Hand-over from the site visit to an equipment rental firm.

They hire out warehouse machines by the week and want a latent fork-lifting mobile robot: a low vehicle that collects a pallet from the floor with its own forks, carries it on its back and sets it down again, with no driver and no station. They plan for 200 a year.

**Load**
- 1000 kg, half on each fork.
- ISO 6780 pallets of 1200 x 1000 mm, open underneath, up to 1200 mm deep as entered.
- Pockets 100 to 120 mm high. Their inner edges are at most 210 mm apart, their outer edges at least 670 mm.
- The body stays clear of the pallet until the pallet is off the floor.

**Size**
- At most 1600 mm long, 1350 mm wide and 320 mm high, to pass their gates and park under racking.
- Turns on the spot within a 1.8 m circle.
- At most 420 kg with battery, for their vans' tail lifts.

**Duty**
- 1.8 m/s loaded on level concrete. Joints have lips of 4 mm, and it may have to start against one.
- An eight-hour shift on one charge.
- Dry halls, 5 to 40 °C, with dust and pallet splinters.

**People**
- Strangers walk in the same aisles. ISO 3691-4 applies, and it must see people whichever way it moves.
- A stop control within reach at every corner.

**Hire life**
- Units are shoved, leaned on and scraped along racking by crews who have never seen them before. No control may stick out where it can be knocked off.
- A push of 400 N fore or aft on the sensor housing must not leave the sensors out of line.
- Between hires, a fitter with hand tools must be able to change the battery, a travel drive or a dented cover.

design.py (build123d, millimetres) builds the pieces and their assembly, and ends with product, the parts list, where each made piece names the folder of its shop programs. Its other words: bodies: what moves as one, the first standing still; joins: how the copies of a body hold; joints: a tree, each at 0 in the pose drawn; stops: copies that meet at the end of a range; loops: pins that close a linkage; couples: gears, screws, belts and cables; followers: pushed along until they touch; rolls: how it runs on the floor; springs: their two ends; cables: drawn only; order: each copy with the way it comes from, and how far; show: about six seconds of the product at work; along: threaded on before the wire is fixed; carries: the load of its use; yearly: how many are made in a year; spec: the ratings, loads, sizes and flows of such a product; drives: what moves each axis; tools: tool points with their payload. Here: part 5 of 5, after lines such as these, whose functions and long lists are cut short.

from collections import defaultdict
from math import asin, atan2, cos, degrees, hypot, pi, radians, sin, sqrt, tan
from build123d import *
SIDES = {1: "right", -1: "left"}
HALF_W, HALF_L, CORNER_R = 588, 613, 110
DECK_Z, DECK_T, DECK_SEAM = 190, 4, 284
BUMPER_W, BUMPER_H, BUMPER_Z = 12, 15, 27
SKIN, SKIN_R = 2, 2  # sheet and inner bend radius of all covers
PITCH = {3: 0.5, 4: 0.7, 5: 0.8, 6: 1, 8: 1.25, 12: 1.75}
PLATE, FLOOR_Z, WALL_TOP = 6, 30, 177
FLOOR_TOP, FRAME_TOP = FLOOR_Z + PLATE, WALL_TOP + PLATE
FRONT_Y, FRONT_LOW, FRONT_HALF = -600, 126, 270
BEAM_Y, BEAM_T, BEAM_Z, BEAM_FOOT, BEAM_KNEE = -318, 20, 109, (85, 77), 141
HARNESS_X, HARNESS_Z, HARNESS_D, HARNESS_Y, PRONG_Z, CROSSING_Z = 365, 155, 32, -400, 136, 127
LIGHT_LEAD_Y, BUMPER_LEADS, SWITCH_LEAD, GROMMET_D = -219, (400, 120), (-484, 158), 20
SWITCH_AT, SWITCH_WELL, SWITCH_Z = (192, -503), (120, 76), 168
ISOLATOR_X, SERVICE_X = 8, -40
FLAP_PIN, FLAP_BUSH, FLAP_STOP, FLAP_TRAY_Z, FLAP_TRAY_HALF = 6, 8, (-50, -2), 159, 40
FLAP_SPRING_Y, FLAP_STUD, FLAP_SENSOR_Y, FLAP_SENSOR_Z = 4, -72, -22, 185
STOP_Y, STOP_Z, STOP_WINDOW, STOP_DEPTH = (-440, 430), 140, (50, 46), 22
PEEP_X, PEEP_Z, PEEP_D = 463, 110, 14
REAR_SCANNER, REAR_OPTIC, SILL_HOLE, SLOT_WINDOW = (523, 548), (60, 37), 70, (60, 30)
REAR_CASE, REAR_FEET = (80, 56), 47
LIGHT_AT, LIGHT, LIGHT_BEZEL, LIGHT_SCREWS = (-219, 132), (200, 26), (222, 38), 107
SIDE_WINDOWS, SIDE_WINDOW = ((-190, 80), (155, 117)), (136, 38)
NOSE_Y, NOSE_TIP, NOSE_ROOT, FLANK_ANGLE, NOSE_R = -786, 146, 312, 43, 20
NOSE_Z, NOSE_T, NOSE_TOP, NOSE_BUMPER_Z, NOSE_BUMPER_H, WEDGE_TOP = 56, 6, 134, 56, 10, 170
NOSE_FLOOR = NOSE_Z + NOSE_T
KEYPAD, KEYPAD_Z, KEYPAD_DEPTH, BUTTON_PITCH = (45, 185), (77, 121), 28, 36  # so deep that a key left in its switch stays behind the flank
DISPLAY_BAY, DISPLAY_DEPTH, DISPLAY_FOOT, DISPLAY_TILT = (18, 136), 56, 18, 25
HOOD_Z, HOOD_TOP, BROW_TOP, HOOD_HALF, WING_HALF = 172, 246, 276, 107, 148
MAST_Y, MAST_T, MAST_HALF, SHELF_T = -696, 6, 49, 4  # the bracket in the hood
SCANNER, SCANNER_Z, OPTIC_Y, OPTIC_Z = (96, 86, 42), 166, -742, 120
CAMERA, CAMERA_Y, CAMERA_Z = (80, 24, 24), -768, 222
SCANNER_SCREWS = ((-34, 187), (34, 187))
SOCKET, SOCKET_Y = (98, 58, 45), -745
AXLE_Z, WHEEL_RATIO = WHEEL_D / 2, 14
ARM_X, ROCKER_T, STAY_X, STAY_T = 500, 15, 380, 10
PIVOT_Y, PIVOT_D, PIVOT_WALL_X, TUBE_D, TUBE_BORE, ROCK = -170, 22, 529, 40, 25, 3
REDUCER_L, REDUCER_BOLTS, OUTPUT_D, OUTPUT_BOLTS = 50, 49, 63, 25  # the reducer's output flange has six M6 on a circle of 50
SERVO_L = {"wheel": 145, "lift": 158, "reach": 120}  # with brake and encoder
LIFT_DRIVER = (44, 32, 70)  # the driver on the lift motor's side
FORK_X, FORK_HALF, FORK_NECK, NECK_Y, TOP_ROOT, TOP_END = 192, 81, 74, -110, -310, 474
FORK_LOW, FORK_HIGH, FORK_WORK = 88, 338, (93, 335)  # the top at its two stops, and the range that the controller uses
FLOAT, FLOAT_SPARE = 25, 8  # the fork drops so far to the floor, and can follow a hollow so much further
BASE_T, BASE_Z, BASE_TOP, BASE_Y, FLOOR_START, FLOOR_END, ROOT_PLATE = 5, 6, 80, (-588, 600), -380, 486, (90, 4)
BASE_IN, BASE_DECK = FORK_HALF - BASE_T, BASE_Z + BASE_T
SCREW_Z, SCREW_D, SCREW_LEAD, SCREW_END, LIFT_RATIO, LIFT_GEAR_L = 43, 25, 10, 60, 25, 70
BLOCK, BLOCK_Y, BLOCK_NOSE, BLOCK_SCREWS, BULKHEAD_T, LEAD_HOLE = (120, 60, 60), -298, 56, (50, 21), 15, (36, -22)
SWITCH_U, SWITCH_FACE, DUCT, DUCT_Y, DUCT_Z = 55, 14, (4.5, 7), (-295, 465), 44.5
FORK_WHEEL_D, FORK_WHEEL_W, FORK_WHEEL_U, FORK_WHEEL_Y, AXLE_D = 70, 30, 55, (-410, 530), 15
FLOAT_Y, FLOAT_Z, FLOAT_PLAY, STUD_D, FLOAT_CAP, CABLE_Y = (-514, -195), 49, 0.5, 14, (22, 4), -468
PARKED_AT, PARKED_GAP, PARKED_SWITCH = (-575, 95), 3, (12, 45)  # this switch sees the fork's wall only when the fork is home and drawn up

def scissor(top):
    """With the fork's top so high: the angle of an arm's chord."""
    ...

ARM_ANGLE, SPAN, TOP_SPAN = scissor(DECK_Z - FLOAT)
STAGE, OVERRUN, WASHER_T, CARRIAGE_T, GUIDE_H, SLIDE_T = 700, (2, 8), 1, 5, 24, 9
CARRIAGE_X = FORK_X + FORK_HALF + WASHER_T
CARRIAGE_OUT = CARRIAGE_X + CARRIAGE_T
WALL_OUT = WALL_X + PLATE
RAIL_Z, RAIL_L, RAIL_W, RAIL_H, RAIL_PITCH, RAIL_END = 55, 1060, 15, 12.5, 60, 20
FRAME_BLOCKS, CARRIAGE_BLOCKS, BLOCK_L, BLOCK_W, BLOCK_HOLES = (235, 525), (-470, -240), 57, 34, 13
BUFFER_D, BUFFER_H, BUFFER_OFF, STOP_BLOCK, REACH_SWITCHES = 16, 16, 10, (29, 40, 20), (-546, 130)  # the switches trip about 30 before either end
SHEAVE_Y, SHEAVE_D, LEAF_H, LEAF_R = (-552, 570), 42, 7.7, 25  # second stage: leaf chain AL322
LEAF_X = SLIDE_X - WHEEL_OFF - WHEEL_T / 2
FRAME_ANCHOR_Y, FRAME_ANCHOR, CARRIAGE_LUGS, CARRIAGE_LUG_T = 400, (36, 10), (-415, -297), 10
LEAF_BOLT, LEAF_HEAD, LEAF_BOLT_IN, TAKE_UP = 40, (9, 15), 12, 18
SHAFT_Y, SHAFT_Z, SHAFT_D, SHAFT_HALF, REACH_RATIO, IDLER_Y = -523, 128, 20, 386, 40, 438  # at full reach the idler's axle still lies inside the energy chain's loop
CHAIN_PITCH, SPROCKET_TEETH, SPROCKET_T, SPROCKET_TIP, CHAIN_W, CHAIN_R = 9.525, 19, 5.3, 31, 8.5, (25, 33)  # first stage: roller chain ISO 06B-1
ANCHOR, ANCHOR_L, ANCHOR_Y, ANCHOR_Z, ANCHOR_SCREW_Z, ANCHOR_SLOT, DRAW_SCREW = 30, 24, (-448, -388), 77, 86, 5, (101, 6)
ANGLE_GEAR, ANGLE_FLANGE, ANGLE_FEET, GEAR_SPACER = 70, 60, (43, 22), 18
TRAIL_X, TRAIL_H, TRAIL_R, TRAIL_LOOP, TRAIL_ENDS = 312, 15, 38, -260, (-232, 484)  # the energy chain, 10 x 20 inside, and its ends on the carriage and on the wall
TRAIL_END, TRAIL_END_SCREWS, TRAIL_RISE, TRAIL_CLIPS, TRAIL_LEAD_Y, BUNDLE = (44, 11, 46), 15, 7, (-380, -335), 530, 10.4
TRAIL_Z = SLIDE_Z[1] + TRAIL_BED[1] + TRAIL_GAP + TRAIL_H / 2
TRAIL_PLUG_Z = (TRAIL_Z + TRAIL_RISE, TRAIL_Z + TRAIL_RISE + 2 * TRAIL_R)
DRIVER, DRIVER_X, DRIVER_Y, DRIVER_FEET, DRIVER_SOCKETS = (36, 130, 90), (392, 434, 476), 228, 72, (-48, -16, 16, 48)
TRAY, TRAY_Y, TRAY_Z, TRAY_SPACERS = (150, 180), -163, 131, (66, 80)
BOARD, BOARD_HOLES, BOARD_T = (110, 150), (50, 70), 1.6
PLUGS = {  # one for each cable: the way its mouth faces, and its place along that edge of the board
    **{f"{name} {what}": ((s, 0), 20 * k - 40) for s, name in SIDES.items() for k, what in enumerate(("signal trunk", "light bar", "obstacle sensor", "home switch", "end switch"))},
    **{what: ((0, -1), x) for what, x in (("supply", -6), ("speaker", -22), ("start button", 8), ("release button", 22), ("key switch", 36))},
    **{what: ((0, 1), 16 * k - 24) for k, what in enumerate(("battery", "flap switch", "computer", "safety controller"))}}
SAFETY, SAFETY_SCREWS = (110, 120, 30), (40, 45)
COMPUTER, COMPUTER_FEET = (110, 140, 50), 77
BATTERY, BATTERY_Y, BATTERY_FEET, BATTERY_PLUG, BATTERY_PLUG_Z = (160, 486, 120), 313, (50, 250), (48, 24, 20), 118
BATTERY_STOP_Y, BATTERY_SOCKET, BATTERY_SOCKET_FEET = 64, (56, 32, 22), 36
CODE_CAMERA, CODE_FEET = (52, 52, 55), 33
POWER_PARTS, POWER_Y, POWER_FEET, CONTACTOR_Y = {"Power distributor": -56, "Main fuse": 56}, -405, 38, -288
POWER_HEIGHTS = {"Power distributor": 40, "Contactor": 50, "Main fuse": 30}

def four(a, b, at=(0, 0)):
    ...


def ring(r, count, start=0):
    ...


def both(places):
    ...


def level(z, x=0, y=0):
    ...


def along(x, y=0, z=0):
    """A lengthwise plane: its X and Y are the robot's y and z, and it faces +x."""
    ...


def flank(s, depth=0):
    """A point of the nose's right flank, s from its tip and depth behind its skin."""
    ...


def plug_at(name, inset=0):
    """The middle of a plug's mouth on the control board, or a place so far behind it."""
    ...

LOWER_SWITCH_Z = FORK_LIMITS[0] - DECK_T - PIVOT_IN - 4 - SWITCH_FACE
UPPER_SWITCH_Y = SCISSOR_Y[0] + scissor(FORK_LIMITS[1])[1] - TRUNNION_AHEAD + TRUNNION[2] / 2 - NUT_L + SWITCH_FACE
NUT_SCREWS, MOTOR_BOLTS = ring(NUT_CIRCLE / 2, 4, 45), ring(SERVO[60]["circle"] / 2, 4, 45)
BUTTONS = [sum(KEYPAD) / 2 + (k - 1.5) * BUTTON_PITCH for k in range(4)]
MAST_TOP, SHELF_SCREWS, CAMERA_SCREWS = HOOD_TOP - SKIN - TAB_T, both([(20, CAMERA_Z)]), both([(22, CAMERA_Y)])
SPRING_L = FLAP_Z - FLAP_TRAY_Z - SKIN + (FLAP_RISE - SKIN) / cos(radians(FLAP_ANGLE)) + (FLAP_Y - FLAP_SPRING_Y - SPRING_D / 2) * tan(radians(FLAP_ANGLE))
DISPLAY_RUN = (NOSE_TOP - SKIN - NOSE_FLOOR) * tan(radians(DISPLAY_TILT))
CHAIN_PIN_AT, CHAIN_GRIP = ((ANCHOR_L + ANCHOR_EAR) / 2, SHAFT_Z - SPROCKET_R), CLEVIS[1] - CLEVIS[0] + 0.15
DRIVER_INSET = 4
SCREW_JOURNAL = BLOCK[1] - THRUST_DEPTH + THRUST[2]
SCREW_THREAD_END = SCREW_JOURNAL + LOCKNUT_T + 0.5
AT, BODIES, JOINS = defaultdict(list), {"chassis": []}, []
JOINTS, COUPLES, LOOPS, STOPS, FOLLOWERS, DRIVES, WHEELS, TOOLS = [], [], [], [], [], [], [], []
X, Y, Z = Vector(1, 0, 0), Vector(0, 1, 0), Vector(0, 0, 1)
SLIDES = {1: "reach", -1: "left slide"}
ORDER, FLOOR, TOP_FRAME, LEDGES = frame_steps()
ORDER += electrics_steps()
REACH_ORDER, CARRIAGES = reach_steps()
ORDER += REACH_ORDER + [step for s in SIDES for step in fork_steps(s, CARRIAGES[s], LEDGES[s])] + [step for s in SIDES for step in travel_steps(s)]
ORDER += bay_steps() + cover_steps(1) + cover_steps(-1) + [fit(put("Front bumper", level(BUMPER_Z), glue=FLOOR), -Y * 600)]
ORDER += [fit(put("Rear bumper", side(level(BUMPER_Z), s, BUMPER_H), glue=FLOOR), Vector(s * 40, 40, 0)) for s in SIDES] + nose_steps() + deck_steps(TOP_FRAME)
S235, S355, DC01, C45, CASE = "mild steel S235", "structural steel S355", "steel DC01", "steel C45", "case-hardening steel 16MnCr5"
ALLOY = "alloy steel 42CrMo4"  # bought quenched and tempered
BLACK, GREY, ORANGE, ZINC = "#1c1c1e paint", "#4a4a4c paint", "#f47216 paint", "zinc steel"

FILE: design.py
MADE = {
    (S235, BLACK): ["Nose base", "Scanner mast", "Camera shelf", "Hood seat", "Fork base", "Root plate", "Fork tip", "Harness duct"],
    ("wear steel 450 HB", BLACK): ["Ledge pad"],
    (S235, GREY): ["Side deck", "Front deck", "Battery lid", "Screw tab"],
    (S355, GREY): ["Fork top", "Top cheek"],
    (S355, BLACK): ["Floor plate", "Side wall", "Centre wall", "Front wall", "Cross beam", "Rocker rib", "Pivot wall", "Bay rib", "Caster bridge", "Gearbox shelf", "Battery bar", "Bearing pad",
                    "Battery stop", "Buffer lug", "Frame anchor", "Slot end plate", "Top frame", "Rocker arm", "Rocker stay", "Rocker plate", "Rocker tube",
                    "Wheel axle", "Foot lug", "Bulkhead", "Float stud", "Slide bar"],
    (S355, "blackened steel"): ["Seat bar", "Thrust block", "Stop block", "Slide nose"],
    (ALLOY, BLACK): ["Base cheek"],
    (ALLOY, ZINC): ["Slider bar", "Left slider bar"],
    (S355, ZINC): ["Scissor arm", "Inner brace", "Outer brace", "Keeper plate", "Right carriage", "Left carriage", "Carriage lug"],
    (S235, ORANGE): ["Shelf tab"],
    (DC01, BLACK): ["Right side panel", "Left side panel", "Right nose wall", "Left nose wall", "Left nose flank", "Right nose top", "Left nose top", "Keypad pan", "Display plate", "Wedge wall",
                    "Wedge top", "Chain guard", "Hood roof", "Hood wall", "Hood back", "Hood rib"],
    (DC01, GREY): ["Battery door", "Door panel", "Switch well", "Flap tray", "Flap", "Fork apron", "Fork end plate"],
    (DC01, ORANGE): ["Right front skirt", "Left front skirt", "Front shelf", "Fan wall", "Button pocket", "Right rear band", "Left rear band", "Rear skirt", "Rear sill", "Rear ceiling", "Slot wall"],
    (C45, "blackened steel"): ["Cross shaft", "Wheel hub", "Crosshead", "Chain anchor", "Chain axle", "Sheave", "Float cap", "Pivot spacer"],
    (ALLOY, "blackened steel"): ["Rocker pin", "Trunnion"],
    ("hardened shaft steel", "steel"): ["Top shaft", "Centre shaft", "Foot pin", "Slider pin"],
    (CASE, "steel"): ["Top roller", "Slider roller"],
    ("spring steel", "steel"): ["Flap spring"],
    ("aluminium 5052-H32", "aluminium"): ["Board tray", "Slide tray"],
    ("acetal (POM)", "white plastic"): ["Chain guide"],
    ("ABS", "#38383a plastic"): ["Antenna window", "Corner window", "Nose hatch", "Light bezel"],
    ("acrylic", "#6ee60a plastic"): ["Light lens"],
    ("rubber NBR", "black rubber"): ["Deck strip"],
    ("FR4", "green"): ["Control board", "Light board"],
}


def thread(d, start, end, male=False, pitch=None):
    return {"male": male, "d": d, "pitch": pitch or PITCH[d], "from": list(start), "to": list(end)}


def tapped(d, depth, places, plane):
    return [thread(d, plane.from_local_coords(p), plane.from_local_coords((*p, -depth))) for p in places]


def bought(name, grams, finish="steel", material="steel", threads=()):
    return {"bought": name, "grams": grams, "finish": finish, "material": material, **({"threads": list(threads)} if threads else {})}


def barrel(name, grams, finish, d, length):
    return bought(name, grams, finish, "plastic", [thread(d, (0, 0, -1), (0, 0, -length), True, 1.5 if d == 22 else 1)])


def unit(name, finish, parts, material="steel"):
    """One bought unit in its fixed and moving parts: {piece: grams or (grams, threads)}."""
    return {piece: bought(name, p[0], finish, material, p[1]) if isinstance(p, tuple) else bought(name, p, finish, material) for piece, p in parts.items()}


CHAIN_PITCHES = round(2 * (IDLER_Y - SHAFT_Y) / CHAIN_PITCH + SPROCKET_TEETH - (ANCHOR_Y[1] - ANCHOR_Y[0] + 2 * CHAIN_PIN_AT[0]) / CHAIN_PITCH)
STANDARD = {"Cap screw": "ISO4762", "Button screw": "ISO7380", "Countersunk screw": "ISO10642", "Set screw": "ISO4026", "Thin nut": "ISO4035", "Lock nut": "ISO7040",
            "E-clip": "DIN6799", "Standoff": "STANDOFF", "Clinch nut": "CLINCH"}
BOUGHT = {
    **{piece: {"bought": f"{STANDARD[kind]} {size}"} for piece in AT for kind, _, size in [piece.split(",")[0].rpartition(" ")] if kind in STANDARD},
    "Spring stud": {"bought": "STUD M6x12"},
    **unit("angular contact ball bearing 7204 B, 20 x 47 x 14, sealed, 14 kN dynamic and 8 kN static", "steel", {"Screw bearing outer ring": 70, "Screw bearing inner ring": 40}),
    **unit("thrust ball bearing 51304, 20 x 47 x 18, 34 kN dynamic and 55 kN static", "steel", {"Thrust bearing housing washer": 75, "Thrust bearing shaft washer": 75}),
    **unit("brushless servo motor 48 V 750 W, 2.4 N m, 3000 rpm, flange 80, with encoder and 24 V brake 3.2 N m", "black paint", {"Wheel motor": 2700, "Wheel motor rotor": 900}, "aluminium"),
    **unit("brushless servo motor 48 V 600 W, 1.9 N m, 3200 rpm, flange 60, with absolute encoder, 24 V brake 2 N m and built-in driver (15 A, 30 A peak, CANopen, two-channel safe torque off, switch inputs)",
           "black paint", {"Lift motor": 2100, "Lift motor rotor": 500}, "aluminium"),
    **unit("brushless servo motor 48 V 400 W, 1.27 N m, 3000 rpm, flange 60, with multi-turn encoder and 24 V brake 1.3 N m", "black paint", {"Reach motor": 1400, "Reach motor rotor": 350}, "aluminium"),
    **unit("planetary wheel hub reducer 14:1, 100 N m, on paired taper roller bearings for 7 kN, with lip seal", "steel",
           {"Wheel reducer": 1600, "Wheel reducer input": 80, "Wheel reducer output": (700, tapped(6, 13, ring(OUTPUT_BOLTS, 6), level(REDUCER_L)))}),
    **unit("planetary gearbox 25:1, size 60, 60 N m, 108 N m peak, hollow keyed output", "aluminium",
           {"Lift reducer": (950, tapped(5, 12, MOTOR_BOLTS, Plane((0, 0, -LIFT_GEAR_L), X, -Z))), "Lift reducer input": 70, "Lift reducer output": 150}),
    **unit("right-angle planetary gearbox 40:1, 80 N m, 128 N m peak, hollow keyed output", "aluminium",
           {"Reach reducer": (1800, tapped(5, 12, MOTOR_BOLTS, along(ANGLE_FLANGE))), "Reach reducer input": 70, "Reach reducer output": 350}),
    **unit("ball screw 25 x 10, 29 kN dynamic and 71 kN static, with machined ends, and flanged nut DIN 69051 with wipers", "steel",
           {"Ball screw": (1500, [thread(20, (0, 0, 2 - SCREW_JOURNAL), (0, 0, -SCREW_THREAD_END), True, 1.5)]), "Ball nut": 560}),
    **unit("twin-wheel swivel caster, polyurethane 80, 105 high, 500 kg", "dark grey paint", {"Caster plate and kingpin": 650, "Caster fork": 800, "Caster wheels": 720}),
    **unit("polyurethane load wheel 70 x 30 on two sealed ball bearings, bore 15, 200 kg", "#b8452a plastic", {"Fork wheel": 260, "Fork wheel bearing": 70}),
    **unit("profile rail size 15, 1060 long, with sealed blocks", "steel", {"Profile rail": 1320, "Rail block": (150, tapped(4, 6, four(BLOCK_HOLES, BLOCK_HOLES), level(GUIDE_H)))}),
    **unit("two-bolt flange ball bearing unit, bore 20, sealed", "steel", {"Flange bearing": 150, "Flange bearing insert": (70, [thread(4, (0, 14, 19.5), (0, 10, 19.5))])}),
    "Tyre": bought("polyurethane tyre 180 x 50, band bore 150, 700 kg", 950, "#2a2a2a rubber", "polyurethane on a steel band"),
    "Chain": bought(f"roller chain 06B-1, 9 kN, {CHAIN_PITCHES} pitches, with an inner link at each end", 850, "blackened steel"),
    "Chain pin": bought("hardened anchor pin 3.28 x 14.5 for roller chain 06B-1, with head and clip groove", 1),
    "Shim pack": bought("slotted peelable shim pack 20 x 22 x 2 for M8, leaves of 0.05", 5, material="stainless steel"),
    "Idler sprocket": bought("hub sprocket 06B, 19 teeth, bore 18 H7", 110),
    "Hub sprocket": bought("hub sprocket 06B, 19 teeth, bore 20 with keyway", 220, threads=[thread(5, (0, 20, -9), (0, 12.8, -9))]),
    "Key 6x6x20": bought("parallel key DIN 6885 A 6 x 6 x 20", 5), "Key 5x5x25": bought("parallel key DIN 6885 A 5 x 5 x 25", 5),
    "Arm bush": bought("PTFE-lined flanged bush 16 x 18 x 11", 6, "bronze", "bronze"), "Rocker bush": bought("PTFE-lined flanged bush 22 x 25 x 21.5", 20, "bronze", "bronze"),
    "Roller bush": bought("PTFE-lined bush 16 x 18 x 12", 5, "bronze", "bronze"), "Gearbox spacer": bought("steel spacer sleeve 6.4 x 12 x 18", 11, ZINC),
    "Float washer": bought("PTFE-faced thrust washer 14 x 26 x 1", 3, "bronze", "bronze"), "Flap bush": bought("nylon shoulder bush 6.2 x 8 x 2, shoulder 11 x 4.7", 0.3, "white plastic", "PA6"),
    "Grommet": bought("push-in rubber grommet for a 20 mm hole", 1.2, "black rubber", "rubber"),
    "Duct liner": bought("push-in rubber edge liner for a box tube 60 x 30 x 2", 3, "black rubber", "rubber"),
    "Flap pin": bought("grooved clevis pin 6 x 83", 19, ZINC),
    "Leaf chain bolt": bought("anchor bolt M6 x 40, class 10.9, with clevis and pin for leaf chain AL322", 14, ZINC, threads=[thread(6, (0, 0, -2), (0, 0, -LEAF_BOLT), True)]),
    "Energy chain end": bought("end bracket with strain relief and keyed plugs, for an energy chain 15 x 26 (10 x 20 inside, radius 38)", 26, "black plastic", "PA6", tapped(3, 8, both([(TRAIL_END_SCREWS, 0)]), Plane((0, 0, 0), X, -Z))),
    "Cable clip": bought("self-adhesive clip for a cable bundle of 10 x 10", 1, "black plastic", "PA6"), "Cable duct": bought("self-adhesive cable duct 7 x 4.5, 760 long", 13, "grey plastic", "PVC"),
    "Reach buffer": bought("polyurethane buffer 16 x 16 with M6 stud", 8, "#d9a520 plastic", "polyurethane", [thread(6, (0, 0, 0), (0, 0, -6), True)]),
    "Rocker cushion": bought("polyurethane buffer 20 x 16 with M6 stud", 12, "#d9a520 plastic", "polyurethane", [thread(6, (0, 0, 0), (0, 0, -6), True)]),
    **{f"Spacer {n}": bought(f"hexagon spacer M6 x {n}, male and female", round(0.65 * n), ZINC, threads=[thread(6, (0, 0, 0), (0, 0, -6), True), thread(6, (0, 0, n), (0, 0, n - 12))]) for n in (65, 70, 90, 95)},
    "Battery": bought("lithium iron phosphate battery 48 V 30 Ah, steel case with handle and blind-mate plug, with protection board, thermistors and CAN", 17000, "#2c3e58 paint"),
    "Battery socket": bought("floating blind-mate socket 48 V 100 A with signal contacts", 90, "black plastic", "plastic"),
    "Safety controller": bought("safety controller 24 V 5 W, PL e: 16 two-channel inputs, safety edge inputs, speed monitor for three axes, delayed outputs and contactor feedback", 450, "yellow plastic", "plastic",
                                tapped(4, 8, four(*SAFETY_SCREWS), level(0))),
    "Servo driver": bought("servo driver 48 V, 20 A, 60 A peak, CANopen, two-channel safe torque off, encoder output and brake output", 480, "blue paint", "aluminium"),
    "Brake chopper": bought("brake chopper 48 V with built-in resistor of 1.2 ohm, switching at 56 V, 100 W, 2.6 kW for 2 s, with thermal switch", 650, "aluminium", "aluminium"),
    "Converter 24 V": bought("DC/DC converter 48 V to 24 V 240 W", 600, "aluminium", "aluminium"),
    "Navigation computer": bought("fanless navigation computer 24 V 25 W with inertial sensor, Ethernet and dual-band wireless", 900, "dark grey paint", "aluminium"),
    "Code camera": bought("floor code camera with ring light 24 V 4 W", 220, "black paint", "aluminium"),
    "Contactor": bought("DC contactor 48 V 150 A with precharge, 24 V coil and mirror contact", 380, "black plastic", "plastic"),
    "Main fuse": bought("slow fuse 60 A 58 V in a covered holder", 120, "black plastic", "plastic"),
    "Power distributor": bought("covered fuse block 58 V with minus bar: two switched ways of 30 A, and unswitched ways of 30 A and 10 A", 180, "grey plastic", "plastic"),
    "Speaker": bought("alarm speaker 24 V 3 W", 60, "black plastic", "plastic"),
    "Earthing strap": bought("conductive rubber earthing strap", 4, "black rubber", "rubber"),
    "Antenna": bought("self-adhesive dual-band antenna", 6, "black plastic", "plastic"),
    "Nose scanner": bought("safety laser scanner 24 V 4 W, 270 degrees, two safe outputs, switched fields and Ethernet", 670, "#2b2b2d plastic", "plastic", tapped(5, 10, [(x, z - SCANNER_Z) for x, z in SCANNER_SCREWS], Plane((0, MAST_Y - OPTIC_Y, 0), -X, Y))),
    "Rear scanner": bought("safety laser scanner 24 V 4 W, 270 degrees, two safe outputs, switched fields and Ethernet", 520, "black plastic", "plastic"),
    "Depth camera": bought("depth camera 5 V 3 W", 75, "#505054 plastic", "aluminium", tapped(4, 9, [(x, 0) for x, _ in CAMERA_SCREWS], Plane((0, 0, -6), X, -Z))),
    "Charging socket": bought("charging socket 48 V 30 A with shutter", 300, "#202022 plastic", "plastic"),
    "Display": bought("4.3 inch display 24 V 2 W, self-adhesive", 90, "#303438 plastic", "plastic"),
    "Obstacle sensor": bought("time-of-flight obstacle sensor 24 V 0.5 W, self-adhesive flange", 15, "black plastic", "plastic"),
    "Proximity switch": bought("inductive proximity switch M8 x 1, 24 V, range 4 mm", 14, threads=[thread(8, (0, 0, 0), (0, 0, 36), True, 1)]),
    "Safety switch": bought("inductive safety switch M12 x 1, 24 V, range 4 mm, PL d, two safe outputs", 30, threads=[thread(12, (0, 0, 0), (0, 0, PARKED_SWITCH[1]), True, 1)]),
    "Lift switch": bought("flat inductive limit switch 24 V, range 4 mm", 8, "yellow plastic", "plastic"),
    "Stop button": barrel("emergency stop button 22 mm, two break contacts 24 V", 45, "#d81e1e plastic", 22, 36),
    "Start button": barrel("push button 19 mm 24 V, white", 22, "#c8c8c8 plastic", 19, 32),
    "Brake release button": barrel("push button 19 mm 24 V, black", 22, "black plastic", 19, 32),
    "Reset button": barrel("push button 19 mm 24 V, blue", 22, "#1e8ce6 plastic", 19, 32),
    "Key switch": barrel("key switch 19 mm 24 V, with key", 35, "steel", 19, 32),
    "Main switch": barrel("rotary main switch 22 mm, 48 V 10 A", 110, "#606064 plastic", 22, 24),
    "Service socket": barrel("Ethernet service socket, 19 mm", 25, "steel", 19, 22),
    "Fork tip sensor": barrel("ultrasonic safety sensor 24 V 1 W, 19 mm, PL d, two safe outputs", 25, "black plastic", 19, 22),
    "Ring nut M22": bought("ring nut M22 x 1.5", 4, "black plastic", "plastic", [thread(22, (0, 0, 0), (0, 0, 5), pitch=1.5)]),
    "Ring nut M19": bought("ring nut M19 x 1", 5, threads=[thread(19, (0, 0, 0), (0, 0, 4), pitch=1)]),
    "Front bumper": bought("safety edge 12 x 15, self-adhesive, 2040 long", 420, "#262626 rubber", "rubber"),
    "Rear bumper": bought("safety edge 12 x 15, self-adhesive, 710 long", 150, "#262626 rubber", "rubber"),
    "Nose bumper": bought("safety edge 12 x 10, self-adhesive, 745 long", 100, "#262626 rubber", "rubber"),
}
PIECES = {**{piece: {"folder": piece.lower().replace(" ", "_"), "material": material, "finish": finish} for (material, finish), pieces in MADE.items() for piece in pieces}, **BOUGHT}

# Supply rails and what hangs on them
#   48 V, 60 A (100 A for seconds): battery - its socket - main fuse - contactor - the distributor's switched bar. The battery's minus ends on the distributor's minus bar.
#   48 V, 30 A a side (60 A for seconds): a fuse in the distributor - a plus and a minus core of 4 mm2 down each side prong to its brake chopper, and on to the drivers in the same size.
#       right prong: the right lift (15 A), and the drivers of the right wheel (18 A) and the reach (10 A); left prong: left lift and left wheel. The lifts never run with the wheels.
#       The drivers of wheels and reach have one hybrid cable each: three phases, the 24 V brake (0.4 A, the driver's brake output) and the encoder.
#       Each lift motor carries its own driver, which also reads the fork's two limit switches. Its energy chain holds four chain cables side by side, bent to 7.6 diameters or more:
#       two single cores of 2.5 mm2 (4 thick), CAN with 24 V (5 thick), and a safety cable (5 thick) with both channels of the torque-off and both outputs of the tip sensor.
#       The two choppers lie behind the contactor, and burn what the battery doesn't take: 5.2 kW together, against 4.2 kW and 2.7 kJ of a loaded stop from 2 m/s.
#       The drivers limit the current to the peak forces that the drives list, which screw, bearings, gearboxes and chains bear; below the ledges the lift closes with 3 kN at most.
#   48 V, unswitched: from ahead of the contactor to the distributor. One fuse of 30 A serves the charging socket; one of 10 A feeds the main switch, and through it the converter.
#   24 V, 6.3 A: converter - control board, which has a keyed plug for each cable. It feeds the computer (with scanners, cameras and display), the safety controller, sensors,
#       light bars and speaker, and the drivers' logic and brakes through the signal trunks. So the controller runs, and can release the brakes, with the contactor open.
#   3.3 V, 0.5 A: on the control board. The depth camera takes 5 V from the computer's USB. All three scanners send their scans to the computer by Ethernet.
#   Safety controller, 24 V: it reads on two channels each stop button, all three scanners, both fork tip sensors and both safety switches; also each safety edge by its end resistor,
#       the contactor's mirror contact, the reset button, and through the safety trunks the encoders of the wheels and the reach. It selects the scanners' fields by speed, for docking and for picking.
#       The rear scanners' fields cross behind the forks and the centre prong. They and the tip sensors stop reversing, reach and lift; only at a pallet are they cut back to its outline.
#       Reversing and the forks' tips are held to 0.3 m/s, and so is all travel unless both safety switches see their forks home and drawn up.
#       On any trip the drivers first brake with their peak torque (2.1 kN, 1.5 m/s2 loaded). At standstill, or at once if the encoders leave that ramp, two channels in the safety trunks remove
#       the torque and the brakes close; after a stop button or an edge the contactor opens too, until the reset button is pressed (safe stop 1, IEC 61800-5-2).
#       The nose scanner's field is laid out for the brakes alone (0.74 m/s2): 3.3 m at 2 m/s.
POWER, SIGNAL, MOTOR, PLUS, SAFE = "black rubber", "grey plastic", "orange plastic", "red plastic", "yellow plastic"
PRONG_X, PLUG_Z, SAFETY_Z = 60, TRAY_Z + 10 + BOARD_T + 3.7, TRAY_Z - SAFETY[2] / 2
COMPUTER_REAR, PORT_Z, BATTERY_FRONT = TRAY_Y + COMPUTER[1] / 2, FLOOR_TOP + 38, BATTERY_STOP_Y - PLATE - BATTERY_SOCKET[2]

LIFT_PLUG_Y = BLOCK_Y - BLOCK[1] - LIFT_GEAR_L - SERVO_L["lift"] + DRIVER_INSET + LIFT_DRIVER[2]
SOCKET_TOP, MOTOR_Y, SUPPLY_Y, SIGNAL_Y, STO_Y = FLOOR_TOP + DRIVER[2] + 6, *[DRIVER_Y + y for y in DRIVER_SOCKETS]


def cable(d, finish, s, *way):
    """A cable through corners, which are given for the right side. A body's name among them hands the cable on to that body."""
    body, corners = "chassis", []
    for item in way:
        if isinstance(item, str):
            body = item
        else:
            corners.append((body, Vector(s * item[0], item[1], item[2])))
    legs = [b[1] - a[1] for a, b in zip(corners, corners[1:])]
    through = [(*corners[0], legs[0])]
    for k, (body, point) in enumerate(corners[1:-1]):
        before, after = legs[k], legs[k + 1]
        room = min(before.length * (0.49 if k else 0.98), after.length * (0.49 if k < len(legs) - 2 else 0.98))
        run = min(room, max(3.6 * d * tan(radians(before.get_angle(after)) / 2), 2 * d))
        through += [(body, point - before.normalized() * run, before), (body, point + after.normalized() * run, after)]
    through.append((*corners[-1], legs[-1]))
    return {"d": d, "finish": finish, "through": [[body, [round(v, 2) for v in point], [round(v, 3) for v in heading.normalized()]] for body, point, heading in through]}


def looped(d, finish, s, x, start, turn, r, end):
    """A chain that runs from the chassis (y), round a point (y, z) of the slide, to the carriage (y). r is negative if it turns downward."""
    slide, way, (y, z) = SLIDES[s], 1 if turn[0] > start else -1, turn
    return {"d": d, "finish": finish, "through": [
        ["chassis", [s * x, start, z - r], [0, way, 0]], [slide, [s * x, y, z - r], [0, way, 0]], [slide, [s * x, y + way * abs(r), z], [0, 0, r / abs(r)]],
        [slide, [s * x, y, z + r], [0, -way, 0]], [f"{SIDES[s]} carriage", [s * x, end, z + r], [0, -way, 0]]]}


def chains(s):
    """Both leaf chains (AL322, 9 kN), and the energy chain with the lift's four cables in it"""
    fixed, moving = FRAME_ANCHOR[0] / 2 + LEAF_BOLT - LEAF_BOLT_IN + LEAF_HEAD[1], CARRIAGE_LUG_T / 2 + TAKE_UP + LEAF_HEAD[1]
    return [*[looped(LEAF_H, "blackened steel", s, LEAF_X, FRAME_ANCHOR_Y + way * fixed, (y, RAIL_Z), LEAF_R, lug + way * moving) for way, y, lug in zip((-1, 1), SHEAVE_Y, CARRIAGE_LUGS)],
            looped(TRAIL_H, "black plastic", s, TRAIL_X, TRAIL_ENDS[1] - TRAIL_END[0] / 2, (TRAIL_LOOP, TRAIL_Z + TRAIL_R), -TRAIL_R, TRAIL_ENDS[0] - TRAIL_END[0] / 2)]


def from_plug(name, run):
    """A plug of the control board, and a corner so far in front of it."""
    return [(x, TRAY_Y + y, PLUG_Z) for x, y in (plug_at(name), plug_at(name, -run))]


def leave(source, a, b):
    """From the computer, the safety controller or a plug of the board into lane (a, b) of the harness, and through the cross beam."""
    lane = (PRONG_X + a, BEAM_Y + 16, PRONG_Z + b)
    if source in ("computer", "safety"):
        depth, z = (COMPUTER[1], PORT_Z) if source == "computer" else (SAFETY[1], SAFETY_Z)
        return [(44 + a / 2, TRAY_Y - depth / 2, z), (44 + a / 2, -260, z), lane]
    mouth, corner = [(abs(x), y, z) for x, y, z in from_plug(source, 20)]
    return [mouth, corner, *([(corner[0], -260, PLUG_Z)] if PLUGS[source][0][0] else []), lane]


def cross(a, b):
    """Through the duct across the fork's slot."""
    return [(PRONG_X + a, -345, PRONG_Z + b), (PRONG_X + a, HARNESS_Y + a, CROSSING_Z + b), (HARNESS_X - a, HARNESS_Y + a, CROSSING_Z + b)]


def aft(a, b, y):
    return [(HARNESS_X - a, -350, HARNESS_Z + b), (HARNESS_X - a, y, HARNESS_Z + b)]


def trunk(source, a, b, y):
    return leave(source, a, b) + cross(a, b) + aft(a, b, y)


def link(d, finish, s, y, k, x=0):
    """A loop from one driver's socket to the next."""
    a, b, top = DRIVER_X[k] + x, DRIVER_X[k + 1] + x, SOCKET_TOP + 22 + x
    return cable(d, finish, s, (a, y + 7, SOCKET_TOP), (a, y + 7, top), (b, y - 7, top), (b, y - 7, SOCKET_TOP))


def lift_cables(s):
    """From the bay through the side wall to the energy chain, and from its other end along the carriage to the lift motor's driver."""
    cables, high, run, last = [], TRAIL_Z + 2 * TRAIL_R, HARNESS_Z - 9, DRIVER_X[2 if s > 0 else 1]
    for d, finish, a, b, x, y in ((4, PLUS, 2.5, 2.5, DRIVER_X[0] - 2.5, STO_Y), (4, POWER, -2.5, 2.5, DRIVER_X[0] + 2.5, STO_Y), (5, SIGNAL, 2.5, -2, last, SIGNAL_Y + 7), (5, SAFE, -2.5, -2, last, STO_Y + 7)):
        lane, along_x, z = 410 - a, CARRIAGE_OUT + 6 + a, TRAIL_PLUG_Z[0] + b
        cables.append(cable(d, finish, s, (x, y, SOCKET_TOP), (x, y, run + 4 + b), (lane, 330, run + b), (lane, 440, run + b), (lane, 485, high + b), (lane, TRAIL_LEAD_Y - a, high + b),
                            (TRAIL_X + a, TRAIL_LEAD_Y - a, high + b), (TRAIL_X + a, TRAIL_ENDS[1] + TRAIL_END[0] / 2, high + b)))
        feed = cable(d, finish, s, f"{SIDES[s]} carriage", (along_x, TRAIL_ENDS[0] - TRAIL_END[0] / 2, z), (along_x, CABLE_Y + 8 - a / 2, z), (CARRIAGE_X - 6 + a, CABLE_Y - 8 - a / 2, z))
        feed["through"] += cable(d, finish, s, *in_float(s, (50 + a, LIFT_PLUG_Y + 2, SCREW_Z + 14 + b), (50 + a, LIFT_PLUG_Y, SCREW_Z + 14 + b)))["through"][-1:]
        cables.append(feed)
    return cables


def in_float(s, *way):
    return [f"{SIDES[s]} float", *[(FORK_X + u, y, FLOAT + z) for u, y, z in way]]


def fork_cables(s):
    """From the lift motor's driver to the fork's switches and sensor."""
    wall_u, hole_u, hole_z = BASE_IN - DUCT[0] / 2, LEAD_HOLE[0], SCREW_Z + LEAD_HOLE[1]
    through_block = lambda b: [(hole_u, LIFT_PLUG_Y, SCREW_Z - 16 + b), (hole_u, LIFT_PLUG_Y + 14, SCREW_Z - 16 + b), (hole_u, CABLE_Y, hole_z + b), (hole_u, BLOCK_Y + 9, hole_z + b)]
    return [cable(3, finish, s, *in_float(s, *way)) for finish, way in (
        (SIGNAL, [*through_block(1.6), (hole_u, BLOCK_Y + 5, LOWER_SWITCH_Z + 10), (SWITCH_U - 6, BLOCK_Y + 5, LOWER_SWITCH_Z + 10)]),
        (SIGNAL, [*through_block(-1.6), (0, BLOCK_Y + 34, BASE_DECK + 5), (0, UPPER_SWITCH_Y - SWITCH_FACE - 9, BASE_DECK + 5)]),
        (SAFE, [(56, LIFT_PLUG_Y, SCREW_Z), (56, LIFT_PLUG_Y + 14, SCREW_Z), (wall_u, CABLE_Y, SCREW_Z), (wall_u, FORK_WHEEL_Y[0] - 25, DUCT_Z + 12), (wall_u, FORK_WHEEL_Y[0] + 15, DUCT_Z + 12),
                (wall_u, BLOCK_Y - BLOCK[1], DUCT_Z), (wall_u, FLOOR_END + 1, DUCT_Z), (0, FLOOR_END + 1, SCREW_Z), (0, BASE_Y[1] - 22, SCREW_Z)]))]


def side_cables(s):
    name, wheel_x, scanner_x = SIDES[s], DRIVER_X[1], REAR_SCANNER[0] - REAR_CASE[0] / 2
    stop_x, over, lead_z, low = HALF_W - STOP_DEPTH - 36, 166, FLOOR_TOP + 2.5, BEAM_Z - 3
    plug_x, plug_y, parked_x = ARM_X - SERVO_L["wheel"] + 33, 47, FORK_X - FORK_HALF - PARKED_GAP - PARKED_SWITCH[1] + 5
    to_driver = lambda y, b: [(wheel_x, y - 8, HARNESS_Z + b), (wheel_x, y - 8, SOCKET_TOP)]
    to_scanner = lambda a: [(440 - a, 450, HARNESS_Z + 9), (440 - a, REAR_SCANNER[1], 150 + a), (scanner_x, REAR_SCANNER[1], 150 + a)]
    cables = {
        "signal trunk": cable(5, SIGNAL, s, *trunk(f"{name} signal trunk", -8, -1, SIGNAL_Y - 8), *to_driver(SIGNAL_Y, 1)),
        "safety trunk": cable(5, SAFE, s, *trunk("safety", -2.5, -1, STO_Y - 8), *to_driver(STO_Y, 1)),
        "wheel motor": cable(8, MOTOR, s, (wheel_x, MOTOR_Y, SOCKET_TOP), (wheel_x, MOTOR_Y - 30, HARNESS_Z), (wheel_x, 85, HARNESS_Z), f"{name} rocker", (plug_x, plug_y, AXLE_Z + 32), (plug_x, plug_y, AXLE_Z + 14)),
        "front stop button": cable(4, SAFE, s, *leave("safety", -14, 4), *cross(-14, 4)[:2], (HARNESS_X + 4, HARNESS_Y - 14, CROSSING_Z + 4), (HARNESS_X + 4, HARNESS_Y - 14, over),
                                   (stop_x + 6, STOP_Y[0], over), (stop_x + 6, STOP_Y[0], STOP_Z + 11)),
        "rear stop button": cable(4, SAFE, s, *trunk("safety", -15, 9, 365), (440, 400, HARNESS_Z + 4), (490, STOP_Y[1], STOP_Z), (stop_x, STOP_Y[1], STOP_Z)),
        "rear scanner's data": cable(5, SIGNAL, s, *trunk("computer", -10, 9, 372), *to_scanner(-8)),
        "rear scanner's safe outputs": cable(5, SAFE, s, *trunk("safety", -5, 9, 378), *to_scanner(0)),
        "safety switch": cable(4, SAFE, s, (36, TRAY_Y - SAFETY[1] / 2, low), (36, -240, low), (79, -280, low), (79, -490, low), (parked_x, -530, low), (parked_x, PARKED_AT[0], PARKED_AT[1] + PARKED_SWITCH[0] / 2)),
        "light bar": cable(3.5, SIGNAL, s, *trunk(f"{name} light bar", -9, 4, LIGHT_LEAD_Y), (PIVOT_WALL_X + 8, LIGHT_LEAD_Y, HARNESS_Z), (560, LIGHT_LEAD_Y, LIGHT_AT[1]), (HALF_W - 9.6, LIGHT_LEAD_Y, LIGHT_AT[1])),
        "antenna": cable(3, POWER, s, *trunk("computer", -4.5, 4, 130), (550, 130, HARNESS_Z + 10), (562, 130, SIDE_WINDOWS[1][1]), (HALF_W - 7, 130, SIDE_WINDOWS[1][1])),
        "rear bumper": cable(3, SAFE, s, *trunk("safety", 0, 4, BUMPER_LEADS[1]), (568, BUMPER_LEADS[1], HARNESS_Z + 4), (568, BUMPER_LEADS[1], lead_z), (HALF_W, BUMPER_LEADS[1], lead_z)),
        "front bumper": cable(3, SAFE, s, *leave("safety", -14, -1), *cross(-14, -1)[:2], (HARNESS_X - 2, HARNESS_Y - 14, CROSSING_Z - 1), (HARNESS_X - 4, -430, 100), (WALL_OUT + 5, -450, lead_z),
                              (BUMPER_LEADS[0], -530, lead_z), (BUMPER_LEADS[0], -HALF_L, lead_z)),
        "obstacle sensor": cable(3, SIGNAL, s, *leave(f"{name} obstacle sensor", -18, 4), *cross(-18, 4)[:2], (HARNESS_X + 4, HARNESS_Y - 18, CROSSING_Z + 4), (HARNESS_X + 12, -440, over), (410, -495, over),
                                 (PEEP_X, -505, PEEP_Z), (PEEP_X, SKIN + 24 - HALF_L, PEEP_Z)),
        "home switch": cable(3, SIGNAL, s, *leave(f"{name} home switch", -18, -1), *cross(-18, -1)[:2], (HARNESS_X + 2, HARNESS_Y - 18, CROSSING_Z - 1), (HARNESS_X + 2, -436, 88),
                             (HARNESS_X + 2, REACH_SWITCHES[0], 88), (HARNESS_X + 2, REACH_SWITCHES[0], RAIL_Z + 4)),
        "end switch": cable(3, SIGNAL, s, *trunk(f"{name} end switch", 8, -1, REACH_SWITCHES[1]), (HARNESS_X, REACH_SWITCHES[1], RAIL_Z + 4)),
    }
    links = ((4.5, PLUS, SUPPLY_Y, -2.5, 0), (4.5, POWER, SUPPLY_Y, 2.5, 0), (5, SIGNAL, SIGNAL_Y, 0, 1), (5, SAFE, STO_Y, 0, 1))
    return [*cables.values(), *[link(d, finish, s, y, k, x) for d, finish, y, x, first in links for k in range(first, 2 if s > 0 else 1)]]


def supply_cables():
    block_x, fuse_x = POWER_PARTS.values()
    front, rear, top = POWER_Y - 16, POWER_Y + 16, {part: FLOOR_TOP + height + 6 for part, height in POWER_HEIGHTS.items()}
    lead = [(12, BATTERY_FRONT, BATTERY_PLUG_Z), (12, 10, BATTERY_PLUG_Z), (78, -40, 98), (78, -290, 98), (fuse_x, -335, 98)]
    switch_x, switch_y, switch_z = SWITCH_AT[0] + ISOLATOR_X, SWITCH_AT[1] + 11, SWITCH_Z - 17
    fused, fed, switched, lid, between = top["Main fuse"] - 2, top["Power distributor"] - 2, top["Contactor"] - 2, top["Power distributor"] - 6, (MOTOR_Y + SUPPLY_Y) / 2
    trunks = []
    for core, a in ((PLUS, -8.5), (POWER, -3.5)):
        y, to_chopper = HARNESS_Y + a, [*cross(a, -8)[2:], *aft(a, -8, SUPPLY_Y - 45), (DRIVER_X[0] + a + 6, SUPPLY_Y - 8, SOCKET_TOP)]
        trunks += [cable(4.5, core, 1, (block_x + 14, y, lid), (block_x + 14, y, 91), (48, y, 91), (48, y, CROSSING_Z - 8), *to_chopper),
                   cable(4.5, core, -1, (-block_x, y, lid), (-block_x, y, CROSSING_Z - 8), *to_chopper)]
    return trunks + [
        cable(7, PLUS, 1, *lead, (fuse_x, rear, 98), (fuse_x, rear, top["Main fuse"])),
        cable(7, POWER, -1, *lead[:-1], (fuse_x, -335, 68), (fuse_x, POWER_Y + 30, 68)),
        cable(7, PLUS, 1, (fuse_x - 6, front, fused), (26, front, fused), (26, -350, fed), (16, -322, switched), (16, CONTACTOR_Y - 6, switched)),
        cable(7, PLUS, 1, (-16, CONTACTOR_Y - 6, switched), (-16, -322, switched), (-24, -350, fed), (-24, rear, fed), (block_x + 6, rear, fed)),
        cable(5, PLUS, 1, (fuse_x - 6, front - 3, fused), (block_x + 6, front - 3, fed)),
        cable(5, PLUS, 1, (block_x + 12, front - 10, lid), (block_x + 12, front - 12, 168), (30, SWITCH_LEAD[0] + 3, 168), (60, SWITCH_LEAD[0] + 3, 168), (84, SWITCH_LEAD[0] + 3, SWITCH_LEAD[1] + 3),
              (switch_x - 20, SWITCH_LEAD[0] + 3, switch_z), (switch_x, switch_y, switch_z)),  # to the switch and back
        cable(5, PLUS, -1, (-block_x - 14, HARNESS_Y + 3, lid), (-block_x - 14, HARNESS_Y + 3, CROSSING_Z - 1), *cross(3, -1)[2:], *aft(3, -1, between), (DRIVER_X[0], between, 160), (DRIVER_X[2], between, 160),
              (DRIVER_X[2], SUPPLY_Y, SOCKET_TOP)),  # to the converter
        cable(8, POWER, -1, (0, SOCKET_Y + SOCKET[1] / 2, NOSE_FLOOR + 28), (0, -672, NOSE_FLOOR + 28), (44, -635, 146), (44, -490, 146), (-block_x, -462, 68), (-block_x, POWER_Y - 30, 68)),
        cable(8, MOTOR, 1, (14, -377, SHAFT_Z + 37), (40, -381, SHAFT_Z + 37), (52, HARNESS_Y + 5, CROSSING_Z - 8), *cross(5, -8)[2:], *aft(5, -8, 142), (DRIVER_X[2], 142, HARNESS_Z), (DRIVER_X[2], MOTOR_Y, SOCKET_TOP)),
        cable(6, PLUS, -1, *trunk("supply", 5, -8, 142), (DRIVER_X[2], 142, HARNESS_Z), (DRIVER_X[2], MOTOR_Y, SOCKET_TOP)),
    ]


def to_nose(source, a):
    x = PRONG_X + a
    return [*leave(source, a, 16), (x, -345, PRONG_Z + 16), (x, -385, 160), (x, -545, 160), (x, FRONT_Y + 10, 152)]


def front_cables():
    buttons = [cable(3, SIGNAL, 1, *to_nose(source, 4 * k), (70 + 5 * k, -624, 152), (70 + 5 * k, -624, 100), (100 + 6 * k, -655 + k, 100), (*flank(place, 68), sum(KEYPAD_Z) / 2), (*flank(place, KEYPAD_DEPTH + 32), sum(KEYPAD_Z) / 2))
               for k, (source, place) in enumerate(zip(("start button", "release button", "safety", "key switch"), BUTTONS))]
    screen, scanner_z, speaker_y = sum(DISPLAY_BAY) / 2, SCANNER_SCREWS[0][1], POWER_Y + 10
    down_to = lambda name, y, z: [*from_plug(name, 36), (*from_plug(name, 36)[1][:2], z), (plug_at(name)[0], y, z)]
    return buttons + [
        cable(4, SIGNAL, -1, *to_nose("computer", 6), (78, -624, 152), (78, -624, 90), (*flank(screen, 75), 88), (*flank(screen, DISPLAY_FOOT + DISPLAY_RUN / 2), (NOSE_FLOOR + NOSE_TOP - SKIN) / 2)),
        *[cable(5, finish, s, *to_nose(source, -15), (20, -625, 152), (3, -665, 152), (3, -672, scanner_z), (3, MAST_Y, scanner_z)) for s, source, finish in ((1, "safety", SAFE), (-1, "computer", SIGNAL))],
        cable(4, POWER, 1, *to_nose("computer", -9), (46, -662, 152), (46, -662, 198), (61, -692, 214), (44, -718, 216), (20, -738, CAMERA_Z + 12), (20, CAMERA_Y + CAMERA[1] / 2, CAMERA_Z + 12)),
        cable(3, SAFE, -1, *to_nose("safety", -9), (51, -630, 152), (51, -640, NOSE_FLOOR + 2), (51, NOSE_Y, NOSE_FLOOR + 2)),
        cable(4, SIGNAL, 1, *to_nose("computer", 16)[:-2], (PRONG_X + 16, SWITCH_LEAD[0] - 3, SWITCH_LEAD[1] - 2), (120, SWITCH_LEAD[0] - 3, SWITCH_LEAD[1] - 2), (SWITCH_AT[0] + SERVICE_X - 9.5, SWITCH_AT[1], 152)),
        *[cable(3, SAFE, 1, (x, TRAY_Y - SAFETY[1] / 2, SAFETY_Z), (x, CONTACTOR_Y + 14, SAFETY_Z), (x, CONTACTOR_Y + 14, FLOOR_TOP + POWER_HEIGHTS["Contactor"])) for x in (-4, 4)],  # coil, mirror contact
        cable(3, SIGNAL, 1, *from_plug("speaker", 20), (0, CONTACTOR_Y - 6, 98), (0, BEAM_Y - 6, 98), (0, -345, 86), (0, speaker_y, 86), (0, speaker_y, FLOOR_TOP + 24)),
        cable(3, SIGNAL, 1, *from_plug("flap switch", 24), (0, FLAP_SENSOR_Y - 22, TRAY_Z + 4), (0, FLAP_SENSOR_Y, TRAY_Z + 4), (0, FLAP_SENSOR_Y, FLAP_SENSOR_Z - 36)),
        cable(3, SIGNAL, 1, *from_plug("battery", 80), (0, BATTERY_FRONT - 16, BATTERY_PLUG_Z + 10), (0, BATTERY_FRONT, BATTERY_PLUG_Z + 10)),
        cable(4, SIGNAL, 1, (20, COMPUTER_REAR, PORT_Z), (20, -CODE_CAMERA[1] / 2, PORT_Z)),
        cable(5, SIGNAL, 1, *down_to("computer", COMPUTER_REAR, PORT_Z)),
        cable(4, SIGNAL, 1, *down_to("safety controller", TRAY_Y + SAFETY[1] / 2, SAFETY_Z)),
    ]


CABLES = [c for s in SIDES for c in chains(s) + lift_cables(s) + fork_cables(s) + side_cables(s)] + supply_cables() + front_cables()

LIFT_TO = lambda top: {f"{name} lift": round(SPAN - scissor(top)[1], 1) for name in SIDES.values()}
product = {
    "name": "Latent fork-lifting mobile robot for 1000 kg pallets",
    "yearly": 200,
    "pieces": PIECES,
    "bodies": BODIES,
    "joins": JOINS,
    "joints": JOINTS,
    "loops": LOOPS,
    "couples": COUPLES,
    "followers": FOLLOWERS,
    "stops": STOPS,
    "drives": DRIVES,
    "tools": TOOLS,
    "rolls": {"along": [0, -1, 0], "wheels": WHEELS},
    "springs": [{"copy": "Flap spring-1", "from": ["chassis", [0, FLAP_SPRING_Y, FLAP_TRAY_Z + SKIN]], "to": ["flap", [0, FLAP_SPRING_Y, FLAP_TRAY_Z + SKIN + SPRING_L]]}],
    "cables": CABLES,
    "order": ORDER,
    "carries": [{"on": ["Side deck-1", "Side deck-2"], "newtons": 9810}],  # a pallet's middle runner puts up to half of this on the front deck's tongue
    "show": [{"move": LIFT_TO(DECK_Z + 8), "seconds": 0.6}, {"move": {"reach": 40}, "seconds": 0.3}, {"move": LIFT_TO(FORK_WORK[0]), "seconds": 0.6}, {"move": {"reach": STAGE}, "seconds": 1.3},
             {"move": LIFT_TO(FORK_WORK[1]), "seconds": 1.1}, {"move": {"reach": 0, "roll": -2 * STAGE}, "seconds": 1.4}, {"move": {"right lift": 0, "left lift": 0}, "seconds": 0.8},
             {"move": {"roll": 0}, "seconds": 1.2}],
    "spec": {"size": [2 * (HALF_W + BUMPER_W), HALF_L + 2 * BUMPER_W - NOSE_Y, BROW_TOP], "grams": 351000, "volts": 48, "watts": 170, "run_hours": 8},
}
